Server builders need a board socket for the latching cable that carries four PCIe or SAS lanes between cards and drive backplanes. This is an OCuLink board-mount receptacle. The plug enters parallel to the board, and technicians change cables by hand in cramped racks, sometimes upside down or at an angle.

Placement machines pick the socket from tape. Boards are reflowed on both sides, so it may hang from its solder on the second pass. Lanes are routed beneath it: holes must be few, and nothing may show under a 1.0 mm board.

The maker is a mid-sized connector firm with moulding, die casting, a press shop, cable termination, automatic assembly and a toolroom. It buys plating, turned parts, strip, wire, springs and packaging.

| Subject | Target or limit |
|---|---|
| Volume | 1,000,000 a year |
| Factory cost | US$0.80 at most |
| Mating face, SFF-8612 | opening 12.85 × 2.83 mm, 4.15 deep, lower left corner keyed; tongue 11.20 × 1.08 mm over contacts, starting 0.85 inside |
| Contacts, SFF-8612 | 2 rows of 21, 0.30 mm wide at 0.50 pitch, rows offset 0.50; reach 2.42 mm from the stop at positions 2, 5, 8… 20, others 2.03 |
| Latch openings, SFF-8612 | both top corners, 1.55 mm across, 1.30 long, 0.66 inside |
| Room on board | 17 wide × 10.5 long × 4.5 mm high |
| Mass | 1.1 g at most |
| Mating push; withdrawal drag | 40 N; 25 N |
| Pull on latched cable | 30 N |
| Plug levered down | 10 N, 10 mm outside the mouth, no permanent set |
| Each contact | 0.5 A, 30 V, 30 milliohms at most |
| Gap between conductors | 0.15 mm at least |
| Pair impedance | 85 ohms ±15% |
| Solder faces | level within 0.10 mm |
| Heat | reflow at 260 °C; service −40 to +85 °C |
| Life | 50 matings |

The designer's answer:

Sizes are in millimetres. The mouth is at y = 0, the board's face at z = 0, and left is as seen from the mouth.

## What the cable does to a 1 g part

The standard fixes the mating face, so my freedom lies behind and around it. The forces divide as follows:

- Latched pull: 30 N, or 15 N at each latch opening.
- Mating push: 40 N rearward on the tongue and plug stop.
- Withdrawal drag: 25 N forward.
- Lever: 10 N × 10 mm = 100 N·mm at the mouth.

The 42 contact joints should carry none of this. A metal shell takes the forces to its own solder joints, and the insulator hands its loads to the shell.

## Getting 42 contacts down to the board

**1. Two lines of solder feet.** One line would be easiest to inspect. Spread over the full 17 mm allowed, 42 feet have a 0.408 pitch. A 0.26 foot then leaves 0.148, under the 0.15 limit, with no room for the shell's feet. Two lines of 21 keep the 0.50 pitch and leave 0.24. The lower row turns down at y = 6.8 and the upper row at y = 8.5. The last toe ends at 9.4.

**2. Copper strip, 0.15 thick.** The contacts don't flex, because the springs are in the plug, so conductivity matters more than springiness. The upper path has about 6 mm at 0.20 wide, 2.4 at 0.30 and 1.7 at 0.26. At 0.018 milliohm·mm that gives 0.018 × (6/0.030 + 2.4/0.045 + 1.7/0.039) = 5 milliohms. Phosphor bronze, with about 15% of copper's conductivity, would use the whole 30. I take a hard copper that keeps its temper through moulding and reflow.

**3. Blade, neck and tail.** The blade is 0.30 wide, as the standard asks. Inside the plastic it narrows to 0.20, since plastic round a pair lowers its impedance. It widens to 0.26 where it leaves for the board. The front 0.35 dives into the tongue at 30°, so a plug spring can't catch its edge. Gold goes only on the blades, which serves the cost aim; the feet are tinned.

## Holding two rows 0.78 apart

**4. Two carriers, then a housing moulded over them.** Pressing contacts in singly means 42 million insertions a year, and the diving tips cannot pass through a straight slot. Moulding both rows in one shot leaves no way to bring steel between them behind the tongue. So each row is stamped as a comb and moulded into its own carrier. The upper carrier nests over the lower, and the housing is moulded round both.

**5. Fingers between the rows.** The lower carrier runs forward in four fingers ending in pads. These are 0.98 thick, the same as the tongue's plastic, so they back the blades against the mould. Grooves in their top take the upper row. Each is 0.40 wide at its mouth, with 15° flanks to lead a 0.30 blade in, and its floor sets the blade's height. Sixteen mould pins hold the ground tips and the two end blades that no pad backs. A ground always lies opposite a shorter signal contact, so its pin passes in front of that contact's tip.

**6. PPS with 40% glass for all three mouldings.** It melts near 280 °C, above reflow. Nylon 66 melts at about 260 °C.

## A sleeve that must not open

**7. Folded stainless strip, 0.38 thick.** A zinc casting needs walls near 0.6. That makes the shell about 1.3 times as heavy, adding some 0.2 g to a 1.08 g product and breaking the 1.1 g limit. Strip of 0.30 would save about 0.15 g, but a levered plug would bring it to about 870 MPa beside the left latch opening, past its yield. Half-hard 304 folds in a press at low cost, and nickel lets it solder. Inside bend radii are 0.30, which is 0.8 of the thickness, so the first folds are to be checked for cracks.

**8. A dovetailed seam and a short floor.** A plain butt seam would open when a plug is levered. Two dovetails, 0.9 at the neck and 1.5 at the head, lock the floor's middle, and shallow swages close their flanks. The floor stops at y = 5.4, ahead of the lower row's legs, which it would otherwise short. A 0.5 strap behind each front leg ties the floor to the wall.

**9. Four flat feet.** Legs in plated slots would resist levering better, but four slots would block the lane routing. The flat feet give about 3.2 mm² of solder, so the 30 N pull makes 30/3.2 = 9 MPa of shear, and the 40 N push 12.5. Levering lifts the rear pair with 10 × 13.75/4.72 = 29 N, or 22 MPa over their 1.3 mm²; peel at their edges has to be worked out, and tested on a board.

**10. The strips ahead of the latch openings.** Each is 0.66 wide and takes 15 N. As a pinned beam over the whole 2.53 opening, the moment is 15 × 2.53/4 = 9.5 N·mm. The section modulus is about 0.0257 mm³ after the mouth's lead-in, which gives 370 MPa. Half-hard strip yields near 760 MPa; annealed strip would not do.

## Locking the insulator in without glue

**11. Lugs forward, roof tabs rearward.** Glue adds a dispense and a cure. Instead the housing slides in from the rear until two side lugs meet the ends of notches at y = 6.75. Two roof tabs are then pressed down behind seats in the housing. Each tab drops a full 0.38, so its whole end bears. Tab end and seat lean 18°, nearly square to the line from the tab's root, so a push does not lift the tab. The seats carry 40/(2 × 0.85 × 0.40) = 59 MPa. Withdrawal puts 25/(2 × 0.40 × 0.38) = 82 MPa on the lugs' flat fronts. Both are under this resin's compressive strength, at least 145 MPa.

**12. Ten crush ribs.** The housing's block has 0.075 clearance all round. The ribs stand 0.03 into the sleeve to centre and grip it.

**13. Two unequal pegs.** Diameters of 0.81 and 0.89, at 5.41 left and 5.94 right of centre, bar a reversed part. They reach 0.6 below the board's face. Plastic standoffs end 0.05 above it, so the metal feet seat first.

## Making

- **Contacts:** one progressive die for each row stamps combs of 21, which are plated on the reel. Bend radii are 0.25.
- **Carriers:** insert-moulded round the combs; the rail is then cut off.
- **Housing:** moulded over the stacked carriers, parted on the tongue's middle plane and gated on the rear of a cheek.
- **Shell:** pierced, trimmed and folded to a channel in a progressive die, tumbled and nickel plated. A second tool wraps the floor round a mandrel, swages the seam and coins the lead-in.
- **Bought in:** strip, resin, plating and tape. No finished component is bought.

## Assembly

1. Mould each comb into its carrier and cut off the rail.
2. Lower the upper carrier onto the lower one, with its blades in the grooves.
3. Mould the housing over the stack.
4. Push it into the closed shell from the rear, up to the lugs.
5. Press down the roof tabs.
6. Check the feet by camera, test for opens, shorts and withstand voltage, and pack on tape.

## Check against the brief

| Target | Verdict |
|---|---|
| 1,000,000 a year | To be tested at ramp-up; the strip processes and moulds suit it |
| US$0.80 | Not shown, and to be costed before release; folded strip, combs, gold on blades only and no glue serve it |
| Mating face, contacts, latch openings | Met at nominal size: opening 12.85 × 2.83 × 4.15, tongue 11.20 × 1.08, blades 0.30 at 0.50, latch openings 1.55 × 1.30 |
| Room | Met: 15.54 × 9.4 × 4.06, within 17 × 10.5 × 4.5 |
| Underside of a 1.0 board | Met: pegs reach 0.6, in the only two holes |
| 1.1 g | To be weighed: 1.08 g as drawn, about 0.67 steel, 0.29 plastic and 0.12 copper |
| 40 N push | To be tested. The seats are safe, but without help from the ribs the tabs' slot ends reach an estimated 735 × 0.30/0.38 = 580 MPa, against a yield near 760 |
| 25 N withdrawal | Met: 82 MPa on the lugs, against at least 145 |
| 30 N pull | To be tested; 370 MPa in the strips, 9 MPa in the solder |
| 10 N lever, no set | To be tested: an estimated 687 MPa beside the left latch opening, under the 760 yield by less than a tenth |
| 0.5 A, 30 V, 30 milliohms | 5 milliohms in the metal, where 0.5 A makes 1.3 mW; contact resistance and voltage to be tested |
| 0.15 gap | Met: 0.20 between blades |
| 85 ohms ±15% | To be tested; estimates are 81 to 85 in the necks and 74 at bare blades |
| Level within 0.10 | To be tested; all faces are nominally at z = 0 |
| Reflow and service heat | To be tested; the resin is chosen for it |
| Hanging on the second reflow | Not shown: 1.08 g hangs from about 10 mm² of feet. The molten solder's hold has to be worked out for the board's pads; if it falls short, the feet must grow |
| Picking from tape | The roof has 6.35 × 9 unbroken for a nozzle; the tape's pocket is still to be drawn |
| Plug upside down or at an angle | The keyed corner bars the first; the second is to be tested |
| 50 matings | To be tested |

The lever leaves the thinnest margin of strength. Only 1.15 of wall remains between the left latch opening and the front leg's relief, and the belly stands 0.47 clear of the board, so nothing props it. In 0.30 strip the shell would yield locally there, at about 870 MPa. The 0.38 strip brings the stress to about 870 × 0.30/0.38 = 687 MPa, under the 760 yield by less than a tenth. Its weight leaves only 0.02 g below the limit, so thicker strip still is no way out. Cables should be tied near the plug, and first samples need weighing and a levering test.

design.py (build123d, millimetres) builds the pieces and their assembly, and ends with product, the parts list, where each made piece names the folder of its shop programs. Its other words: bodies: what moves as one, the first standing still; joins: how the copies of a body hold; order: each copy with the way it comes from, and how far; stands: false if it is held, hung or bolted down; mounted: what a wall, door or bench holds; set: formed after fitting; part_of: the larger machine; yearly: how many are made in a year; spec: the ratings, loads, sizes and flows of such a product.

FILE: design.py
"""OCuLink four-lane right-angle surface-mount receptacle. All pieces have the mouth at y = 0 and the board's face at z = 0."""
from math import cos, radians, sin, sqrt, tan

from build123d import *


# Mating face, SFF-8612 four lanes
MOUTH_W, MOUTH_H = 12.85, 2.83
MOUTH_DEPTH = 4.15  # the plug's stop
KEY = 1.35  # the chamfered corner that bars an inverted plug
WINDOW_Y, WINDOW_L, WINDOW_W, WINDOW_H = 0.66, 1.3, 1.55, 0.98
TONGUE_Y, TONGUE_W, TONGUE_T = 0.85, 11.2, 1.08  # thickness over the blades
WAYS, PITCH, ROW_OFFSET, BLADE_W = 21, 0.5, 0.5, 0.3
GROUND_REACH, SIGNAL_REACH = 2.42, 2.03  # grounds make first
GROUNDS = range(2, WAYS, 3)  # a ground on each side of every pair

# Shell
SHEET, BEND_R, CORNER_R = 0.38, 0.3, 0.2  # in 0.3 strip a levered plug would bend the wall beside the left window
LEAD_IN = 0.1  # coined round the mouth, and moulded round the housing's block
SHELL_L, ROOF_Z = 9, 4.06
FOOT_SPAN, FOOT_R = 15.54, 0.3
FRONT_LEG_Y, FRONT_LEG_W, REAR_LEG_W = 3, 1.5, 1.06
RELIEF, STRAP_W = 0.4, 0.5
RELIEF_Z = {-1: 2.13, 1: 1.28}  # left and right
FLOOR_X = {-1: 4, 1: 4.5}  # where the front legs are cut from the floor
NOTCH_Y, NOTCH_H = 6.75, 0.9
TAB_X, TAB_W, TAB_FRONT_Y, TAB_ROOT_Y = 4, 0.85, 6.85, 8.38
TAB_KNEE_Y, TAB_RAMP, TAB_DROP = 8.1, 40, 0.38
TAB_BEVEL = 18  # the tab's end wedges down its seat, and both stand square to the line from its root, so a push cannot lift it
TAB_SLOT = 0.4  # as narrow as a punch can be
DOVETAIL_YS, DOVETAIL_L, DOVETAIL_NECK, DOVETAIL_HEAD, SEAM = (1.5, 3.9), 0.7, 0.9, 1.5, 0.01
SWAGE = (1.3, 0.6, 0.03)  # struck from below over each flank of a dovetail

# Contacts: row A below the tongue, row B above it
FACE = {"A": -1, "B": 1}
STRIP, CONTACT_R = 0.15, 0.25
LEG_Y, TAIL_W, TAIL_L = {"A": 6.8, "B": 8.5}, 0.26, 0.9  # legs and solder feet; row A's pads keep 0.25 from the pegs' holes
TIP_L, TIP_DIP = 0.35, 30  # the tip dives into the tongue, so that the plug cannot lift it
NECK_W = 0.2  # narrower inside the plastic, for 85 ohms a pair
PROUD = 0.05  # blades above the plastic

# Housing
HOUSING_L, NOSE = 8.85, 0.12
WALL, FIT, GAP = 1.25, 0.075, 0.1  # FIT: all round in the sleeve; GAP: to the floor's end and the notch's top
RIB_R, RIB_L, RIB_LEAD, CRUSH = 0.4, 0.5, 0.6, 0.03  # each crush rib stands CRUSH into the sleeve
RIB_X, KEY_RIB_X = 5.9, 5.7  # near the folds, where the sleeve is stiff
PEGS, PEG_Y, PEG_L, PEG_LEAD = ((-5.41, 0.81), (5.94, 0.89)), 5.96, 0.6, 0.1  # x and diameter
STANDOFFS, STANDOFF_Z = ((-6.2, -5.1, 1), (5.6, 6.35, 2)), 0.05  # from x to x, and length
PIN_W, PIN_L, PIN_Y = 0.25, 0.35, 1.3  # the mould's hold-down pins

# Carriers
CLAMP_Y = {"A": 6.3, "B": 6.5}  # each carrier covers its contacts up to here
FINGERS, FINGER_PITCH, FINGER_W = 4, 2.5, 0.9  # the lower one runs on between the rows
PAD_Y, PAD_L, PAD_GAP = 2.35, 0.8, 0.6  # a pad ends each finger; the tongue's nose fills through the gaps
GROOVE_PLAY, GROOVE_FLARE = 0.05, 15  # round each row B contact at its groove's mouth; the flanks lead it in

HALF_W = MOUTH_W / 2 + SHEET
BELLY_Z = ROOF_Z - MOUTH_H - 2 * SHEET
MID_Z = (ROOF_Z + BELLY_Z) / 2
SKIRT_Z = BEND_R + SHEET
FLOOR_L = FRONT_LEG_Y + FRONT_LEG_W + RELIEF + STRAP_W
RELIEF_YS = (FRONT_LEG_Y - RELIEF / 2, FRONT_LEG_Y + FRONT_LEG_W + RELIEF / 2, FLOOR_L + RELIEF / 2)
LEGS = ((FRONT_LEG_Y, FRONT_LEG_W), (SHELL_L - REAR_LEG_W, REAR_LEG_W))
TAB_TIP_Y = TAB_FRONT_Y + TAB_SLOT  # the seat's edge lies under the flat tab's end, so the tab sinks behind it
ROOT_Y = MOUTH_DEPTH + WALL
TOP_Z, BASE_Z = ROOF_Z - SHEET - FIT, BELLY_Z + SHEET + FIT
CARRIER_W, CARRIER_X = {"A": TONGUE_W - ROW_OFFSET, "B": TONGUE_W}, {"A": ROW_OFFSET / 2, "B": 0}
ROW_X = {row: -face * ROW_OFFSET / 2 for row, face in FACE.items()}
BLADE_Z = {row: MID_Z + face * (TONGUE_T - STRIP) / 2 for row, face in FACE.items()}
LOW, ABOVE, BEHIND = (Align.CENTER, Align.MIN, Align.MIN), (Align.CENTER, Align.CENTER, Align.MIN), (Align.CENTER, Align.MIN, Align.CENTER)


def across(y):
    """The upright plane at y, seen from the mouth."""
    return Plane.XZ.offset(-y)


def sleeve_section(inset=0):
    with BuildSketch() as section:
        Polygon((-HALF_W, ROOF_Z), (-HALF_W, BELLY_Z + KEY), (KEY - HALF_W, BELLY_Z), (HALF_W, BELLY_Z), (HALF_W, ROOF_Z), align=None)
        fillet(section.vertices(), BEND_R + SHEET)
        if inset:
            offset(amount=-inset)
    return section.sketch


def bent_section(points, thickness=SHEET, radius=BEND_R):
    """Sheet along a middle line, with that inside radius."""
    with BuildSketch() as section:
        with BuildLine():
            FilletPolyline(*points, radius=radius + thickness / 2)
        trace(line_width=thickness)
    return section.sketch


def seam_line():
    points = [(0, -SHEET)]
    for y in DOVETAIL_YS:
        points += [(0, y - DOVETAIL_NECK / 2), (DOVETAIL_L, y - DOVETAIL_HEAD / 2), (DOVETAIL_L, y + DOVETAIL_HEAD / 2), (0, y + DOVETAIL_NECK / 2)]
    return points + [(0, FLOOR_L + SHEET)]


def pocket_section():
    """The room for a roof tab, open to the rear. Its front wall leans as the tab's end does."""
    low, lean = ROOF_Z - SHEET - TAB_DROP, tan(radians(TAB_BEVEL))
    with BuildSketch() as section:
        Polygon((TAB_TIP_Y + SHEET * lean, low), (SHELL_L, low), (SHELL_L, ROOF_Z), (TAB_TIP_Y - TAB_DROP * lean, ROOF_Z), align=None)
    return section.sketch


def make_shell(struck=True):
    """struck: with the lead-in coined, the seam swaged and the roof tabs pressed home."""
    with BuildPart() as shell:
        with BuildSketch(across(0)):
            add(sleeve_section())
            add(sleeve_section(SHEET), mode=Mode.SUBTRACT)
        extrude(amount=-SHELL_L)
        if struck:
            chamfer(shell.faces().sort_by(Axis.Y)[0].inner_wires()[0].edges(), LEAD_IN)
        for side, top in RELIEF_Z.items():
            wall_x = side * (HALF_W - SHEET / 2)
            # the floor ends short of the tails, and gives its metal to the front leg; a strap behind the leg ties it to the wall
            with Locations((side * HALF_W / 2, FLOOR_L)):
                Box(HALF_W, SHELL_L, top, align=LOW, mode=Mode.SUBTRACT)
            with Locations((side * HALF_W, FRONT_LEG_Y - RELIEF)):
                Box(2 * (HALF_W - FLOOR_X[side]), FRONT_LEG_W + 2 * RELIEF, top, align=LOW, mode=Mode.SUBTRACT)
            # skirt, legs and solder feet
            with Locations((wall_x, FLOOR_L + RELIEF, SKIRT_Z)):
                Box(SHEET, SHELL_L - FLOOR_L - RELIEF, top - SKIRT_Z, align=LOW)
            for y, width in LEGS:
                with BuildSketch(across(y)):
                    add(bent_section([(wall_x, top), (wall_x, SHEET / 2), (side * FOOT_SPAN / 2, SHEET / 2)]))
                extrude(amount=width, dir=(0, 1, 0))
            fillet(shell.edges().filter_by(Axis.Z).group_by(lambda edge: side * edge.center().X)[-1], FOOT_R)
            # round ends of the bend reliefs, and the notch that stops the housing's lug
            with BuildSketch(Plane.YZ.offset(wall_x)):
                with Locations(*[(y, top) for y in RELIEF_YS]):
                    Circle(RELIEF / 2)
                with Locations((SHELL_L, MID_Z)):
                    RectangleRounded(2 * (SHELL_L - NOTCH_Y), NOTCH_H, CORNER_R)
            extrude(amount=SHEET / 2, both=True, mode=Mode.SUBTRACT)
        # windows for the plug's latch hooks
        with BuildPart(mode=Mode.SUBTRACT) as windows:
            with Locations((0, WINDOW_Y, ROOF_Z - WINDOW_H)), GridLocations(2 * HALF_W, 0, 2, 1):
                Box(2 * WINDOW_W, WINDOW_L, 2 * WINDOW_H, align=LOW)
            fillet(windows.edges().filter_by(Axis.Y, reverse=True), CORNER_R)
        # roof tabs, pressed down into the housing's pockets: their ends take the mating push
        with BuildSketch(Plane.XY.offset(ROOF_Z)) as openings:
            with Locations((-TAB_X, TAB_FRONT_Y), (TAB_X, TAB_FRONT_Y)):
                Rectangle(TAB_W + 2 * TAB_SLOT, TAB_ROOT_Y - TAB_FRONT_Y, align=LOW[:2])
            fillet(openings.vertices().group_by(Axis.Y)[0], TAB_SLOT / 2)
            with Locations((-TAB_X, TAB_ROOT_Y), (TAB_X, TAB_ROOT_Y)), GridLocations(TAB_W + TAB_SLOT, 0, 2, 1):
                Circle(TAB_SLOT / 2)
        extrude(amount=-SHEET, mode=Mode.SUBTRACT)
        high, low = ROOF_Z - SHEET / 2, ROOF_Z - SHEET / 2 - TAB_DROP
        with BuildSketch(Plane.YZ.offset(-TAB_X), Plane.YZ.offset(TAB_X)):
            if struck:
                add(bent_section([(TAB_ROOT_Y, high), (TAB_KNEE_Y, high), (TAB_KNEE_Y - TAB_DROP / tan(radians(TAB_RAMP)), low), (TAB_TIP_Y, low)]))
                add(pocket_section(), mode=Mode.INTERSECT)
            else:
                with Locations((TAB_ROOT_Y, high)):
                    Rectangle(TAB_ROOT_Y - TAB_FRONT_Y - TAB_SLOT, SHEET, align=(Align.MAX, Align.CENTER))
        extrude(amount=TAB_W / 2, both=True)
        # dovetail seam along the floor; the swages spread the metal and shut it at the flanks
        with BuildSketch():
            with BuildLine():
                Polyline(seam_line())
                offset(amount=SEAM / 2)
            make_face()
        extrude(amount=MID_Z, mode=Mode.SUBTRACT)
        if struck:
            with Locations(*[(DOVETAIL_L / 2, y, BELLY_Z) for y in DOVETAIL_YS]), GridLocations(0, (DOVETAIL_NECK + DOVETAIL_HEAD) / 2, 1, 2):
                Box(*SWAGE[:2], SHEET, align=ABOVE)
                Box(*SWAGE, align=ABOVE, mode=Mode.SUBTRACT)
    return shell.part


def contact_line(row, reach):
    """Middle line of a contact as (y, z): tip, blade, knee, heel, toe."""
    y, z, leg = MOUTH_DEPTH - reach, BLADE_Z[row], LEG_Y[row] - STRIP / 2
    tip = (y - TIP_L * cos(radians(TIP_DIP)), z - FACE[row] * TIP_L * sin(radians(TIP_DIP)))
    return [tip, (y, z), (leg, z), (leg, STRIP / 2), (LEG_Y[row] + TAIL_L, STRIP / 2)]


def make_contact(row, reach):
    with BuildPart() as contact:
        with BuildSketch(Plane.YZ):
            add(bent_section(contact_line(row, reach), STRIP, CONTACT_R))
        extrude(amount=BLADE_W / 2, both=True)
        # behind the blade it narrows to the neck, and widens to the tail where it leaves the plastic
        for width, z in ((TAIL_W, 0), (NECK_W, BASE_Z)):
            with Locations((0, MOUTH_DEPTH, z)), GridLocations(width + BLADE_W, 0, 2, 1):
                Box(BLADE_W, SHELL_L, ROOF_Z, align=LOW, mode=Mode.SUBTRACT)
    return contact.part


def make_upper_ground_contact():
    return make_contact("B", GROUND_REACH)


def make_upper_signal_contact():
    return make_contact("B", SIGNAL_REACH)


def make_lower_ground_contact():
    return make_contact("A", GROUND_REACH)


def make_lower_signal_contact():
    return make_contact("A", SIGNAL_REACH)


def places(row, ground):
    return [Pos(X=ROW_X[row] + (n - (WAYS + 1) / 2) * PITCH) for n in range(1, WAYS + 1) if (n in GROUNDS) == ground]


def contact_row(row):
    ground, signal = make_contact(row, GROUND_REACH), make_contact(row, SIGNAL_REACH)
    return [place * ground for place in places(row, True)] + [place * signal for place in places(row, False)]


def blade_row(row):
    """The contacts as far as the middle of their carrier's bar: behind that, all that the housing covers of them lies within the carrier's outline."""
    with BuildPart() as blades:
        add(contact_row(row))
        with Locations((0, (ROOT_Y + CLAMP_Y[row]) / 2)):
            Box(MOUTH_W, SHELL_L, 2 * ROOF_Z, align=BEHIND, mode=Mode.SUBTRACT)
    return blades.part


def carrier_section(row):
    """A bar round the roots, and a shoulder that the contacts' knees and legs lie in. B nests over A."""
    top, shoulder = MID_Z if row == "A" else TOP_Z, BLADE_Z[row] + STRIP / 2
    with BuildSketch() as section:
        with Locations((ROOT_Y, BASE_Z)):
            Rectangle(LEG_Y[row] - ROOT_Y, shoulder - BASE_Z, align=Align.MIN)
        fillet(section.vertices().group_by(Axis.X)[-1].sort_by(Axis.Y)[-1], CONTACT_R + STRIP)
        with Locations((ROOT_Y, BASE_Z)):
            Rectangle(CLAMP_Y[row] - ROOT_Y, top - BASE_Z, align=Align.MIN)
        if row == "B":
            add(carrier_section("A"), mode=Mode.SUBTRACT)
    return section.sketch


def grooves():
    """Row B drops into them when the carriers are stacked; their floors set the blades' height."""
    with BuildPart() as cutter:
        for width, end in ((BLADE_W, MOUTH_DEPTH + GROOVE_PLAY), (NECK_W, ROOT_Y)):
            with BuildSketch(across(PAD_Y)), Locations((ROW_X["B"], BLADE_Z["B"] - STRIP / 2)), GridLocations(PITCH, 0, WAYS, 1):
                Trapezoid(width + 2 * GROOVE_PLAY, STRIP - PROUD, 90 + GROOVE_FLARE, align=LOW[:2])
            extrude(amount=PAD_Y - end)
    return cutter.part


def carrier_block(row):
    with BuildPart() as block:
        with BuildSketch(Plane.YZ.offset(CARRIER_X[row])):
            add(carrier_section(row))
        extrude(amount=CARRIER_W[row] / 2, both=True)
        if row == "A":  # the pads, grooved for row B, keep the rows in register and the blades against the housing's mould
            with Locations((0, PAD_Y, MID_Z)), GridLocations(FINGER_PITCH, 0, FINGERS, 1):
                Box(FINGER_W, ROOT_Y - PAD_Y, TONGUE_T - 2 * PROUD, align=BEHIND)
                Box(FINGER_PITCH - PAD_GAP, PAD_L, TONGUE_T - 2 * PROUD, align=BEHIND)
            add(grooves(), mode=Mode.SUBTRACT)
    return block.part


def make_carrier(row):  # moulded round one row
    with BuildPart() as carrier:
        add(carrier_block(row))
        add(contact_row(row), mode=Mode.SUBTRACT)
    return carrier.part


def make_lower_carrier():
    return make_carrier("A")


def make_upper_carrier():
    return make_carrier("B")


def hold_down_pins(row):
    """From the tongue's far face, the mould's pins press on what no pad backs: each ground's tip, and the end blade that has none opposite"""
    tip_z = contact_line(row, GROUND_REACH)[0][1]
    with BuildPart() as pins:
        with Locations(*places(row, True)), Locations((0, PIN_Y, tip_z - FACE[row] * TONGUE_T / 2)):
            Box(PIN_W, PIN_L, TONGUE_T, align=BEHIND)
        with Locations((ROW_X[row] - FACE[row] * (WAYS - 1) / 2 * PITCH, PAD_Y, BLADE_Z[row] - FACE[row] * TONGUE_T / 2)):
            Box(PIN_W, PIN_L, TONGUE_T, align=BEHIND)
    return pins.part


def make_housing():
    with BuildPart() as housing:
        # tongue, stepped on the key's side
        with BuildSketch(across(TONGUE_Y)):
            with Locations((0, MID_Z)):
                Rectangle(TONGUE_W, TONGUE_T - 2 * PROUD)
            with Locations((-TONGUE_W / 2, MID_Z)):
                Rectangle(ROW_OFFSET, TONGUE_T, align=(Align.MIN, Align.MAX), mode=Mode.SUBTRACT)
        extrude(amount=TONGUE_Y - MOUTH_DEPTH)
        chamfer(housing.faces().sort_by(Axis.Y)[0].edges(), NOSE)
        for row in FACE:
            add(hold_down_pins(row), mode=Mode.SUBTRACT)
        # block that fills the sleeve, square behind the floor
        with BuildSketch(across(MOUTH_DEPTH)):
            add(sleeve_section(SHEET + FIT))
        extrude(amount=MOUTH_DEPTH - HOUSING_L)
        chamfer(housing.faces().filter_by_position(Axis.Y, MOUTH_DEPTH - FIT, MOUTH_DEPTH + FIT)[0].outer_wire().edges(), LEAD_IN)
        with Locations((0, FLOOR_L + GAP, BASE_Z)):
            Box(MOUTH_W - 2 * FIT, HOUSING_L - FLOOR_L - GAP, MID_Z - BASE_Z, align=LOW)
        # crush ribs with tapered fronts grip and centre it: one on each strap, and two at each wall and each side of the roof
        inset = RIB_R - CRUSH
        ribs = [(side * x, MID_Z + z) for side in (-1, 1) for x, z in ((RIB_X, MOUTH_H / 2 - inset), (MOUTH_W / 2 - inset, 0))]
        on_straps = [(RIB_X, BELLY_Z + SHEET + inset), (-KEY_RIB_X, BELLY_Z + KEY - HALF_W + KEY_RIB_X + (SHEET + inset) * sqrt(2))]
        for end, spots in ((FLOOR_L, ribs + on_straps), (NOTCH_Y, ribs)):
            with Locations(*[Pos(x, end - RIB_L, z) * Rot(X=90) for x, z in spots]):
                Cylinder(RIB_R, RIB_L, align=(Align.CENTER, Align.CENTER, Align.MAX))
                Cone(RIB_R, RIB_R / 2, RIB_LEAD, align=ABOVE)
        # open rear
        with Locations((0, LEG_Y["B"] - CONTACT_R - STRIP)):
            Box(CARRIER_W["B"], SHELL_L, ROOF_Z, align=LOW, mode=Mode.SUBTRACT)
        # lugs lie on the notches' lower edges and stop at their ends
        with BuildSketch(Plane.YZ.offset(-HALF_W + SHEET), Plane.YZ.offset(HALF_W - SHEET)) as lug:
            with Locations((NOTCH_Y, MID_Z - NOTCH_H / 2)):
                Rectangle(HOUSING_L - NOTCH_Y, NOTCH_H - GAP, align=Align.MIN)
            chamfer(lug.vertices().group_by(Axis.X)[0], CORNER_R)
        extrude(amount=SHEET, both=True)
        # seats that take the whole end of each roof tab, and the pockets behind them
        with BuildSketch(Plane.YZ.offset(-TAB_X), Plane.YZ.offset(TAB_X)):
            Polygon((CLAMP_Y["B"], TOP_Z), (TAB_KNEE_Y, TOP_Z), (TAB_KNEE_Y, TOP_Z + FIT), (TAB_FRONT_Y, TOP_Z + FIT), align=None)
        extrude(amount=(TAB_W + TAB_SLOT) / 2, both=True)
        with BuildSketch(Plane.YZ.offset(-TAB_X), Plane.YZ.offset(TAB_X)):
            add(pocket_section())
        extrude(amount=(TAB_W + TAB_SLOT) / 2, both=True, mode=Mode.SUBTRACT)
        # standoffs end short of the board, so that feet and tails seat first; two unequal pegs
        for x0, x1, length in STANDOFFS:
            with Locations((x0, FLOOR_L + GAP, STANDOFF_Z)):
                Box(x1 - x0, length, BASE_Z, align=Align.MIN)
        for x, d in PEGS:
            with BuildSketch(Plane.XY.offset(MID_Z)), Locations((x, PEG_Y)):
                Circle(d / 2)
            extrude(amount=-MID_Z - PEG_L)
        chamfer(housing.edges().group_by(Axis.Z)[0], PEG_LEAD)
        # it is moulded over both carriers and their contacts
        for row in FACE:
            add(carrier_block(row), mode=Mode.SUBTRACT)
            add(blade_row(row), mode=Mode.SUBTRACT)
    return housing.part


if __name__ == "__main__":
    board = Pos(Z=PEG_L)
    upper_ground, upper_signal = make_upper_ground_contact(), make_upper_signal_contact()
    lower_ground, lower_signal = make_lower_ground_contact(), make_lower_signal_contact()
    assembly = Compound(children=[
        board * make_shell(),  # Shell-1
        board * make_housing(),  # Housing-1
        board * make_upper_carrier(),  # Upper carrier-1
        board * make_lower_carrier(),  # Lower carrier-1
        *[board * place * upper_ground for place in places("B", True)],  # Upper ground contact
        *[board * place * upper_signal for place in places("B", False)],  # Upper signal contact
        *[board * place * lower_ground for place in places("A", True)],  # Lower ground contact
        *[board * place * lower_signal for place in places("A", False)],  # Lower signal contact
    ])

COUNTS = {"ground": len(GROUNDS), "signal": WAYS - len(GROUNDS)}
ROWS = {level: [f"{level} {kind} contact-{n + 1}" for kind in COUNTS for n in range(COUNTS[kind])] for level in ("Lower", "Upper")}
RESIN = {"material": "PPS-GF40", "finish": "black plastic"}
ALLOY = {"material": "copper", "finish": "gold"}

product = {
    "name": "OCuLink four-lane right-angle receptacle",
    "yearly": 1000000,
    "pieces": {
        "Shell": {"folder": "shell", "material": "stainless steel 304", "finish": "nickel", "set": True},  # half-hard strip
        "Housing": {"folder": "housing", **RESIN},
        "Upper carrier": {"folder": "upper_carrier", **RESIN},
        "Lower carrier": {"folder": "lower_carrier", **RESIN},
        "Upper ground contact": {"folder": "upper_ground_contact", **ALLOY},
        "Upper signal contact": {"folder": "upper_signal_contact", **ALLOY},
        "Lower ground contact": {"folder": "lower_ground_contact", **ALLOY},
        "Lower signal contact": {"folder": "lower_signal_contact", **ALLOY},
    },
    "bodies": {"receptacle": ["Shell-1"]},
    "joins": [*[[plastic, contact, "overmould"] for level in ROWS for contact in ROWS[level] for plastic in (f"{level} carrier-1", "Housing-1")],
              *[["Housing-1", f"{level} carrier-1", "overmould"] for level in ROWS],
              ["Shell-1", "Housing-1", "stake"]],
    "order": [*[{"group": f"{level} row", "steps": [*[{"put": [contact], "from": [0, 0, 1], "travel": 4} for contact in ROWS[level]],  # they come as one comb, on its strip
                                                    {"put": [f"{level} carrier-1"], "from": [0, 0, -1], "travel": 4}]} for level in ROWS],  # moulded round the row, not pushed on
              {"put": ["@Lower row"]},
              {"put": ["@Upper row"], "from": [0, 0, 1], "travel": 4},
              {"put": ["Housing-1"], "from": [0, -1, 0], "travel": SHELL_L + 1},  # moulded round the stack, not pushed on
              {"put": ["Shell-1"], "from": [0, -1, 0], "travel": SHELL_L + 1}],
    "stands": False, "mounted": ["Shell-1"], "part_of": "server board",  # the board holds the shell's four feet and also the 42 tails
    "spec": {"size": [FOOT_SPAN, LEG_Y["B"] + TAIL_L, ROOF_Z + PEG_L], "grams": 1.08, "volts": 30,
             "mates": [["Shell-1", "OCuLink SFF-8612 x4 receptacle"]],
             "amps": {contact: 0.5 for level in ROWS for contact in ROWS[level]},
             "loads": [{"on": "Housing-1", "newtons": 40, "way": [0, 1, 0], "at": [0, MOUTH_DEPTH, PEG_L + MID_Z]},  # mating
                       {"on": "Housing-1", "newtons": 25, "way": [0, -1, 0], "at": [0, MOUTH_DEPTH, PEG_L + MID_Z]},  # unmating
                       *[{"on": "Shell-1", "newtons": 15, "way": [0, -1, 0], "at": [side * (HALF_W - WINDOW_W / 2), WINDOW_Y, PEG_L + ROOF_Z]} for side in (-1, 1)]]},  # latched pull
}
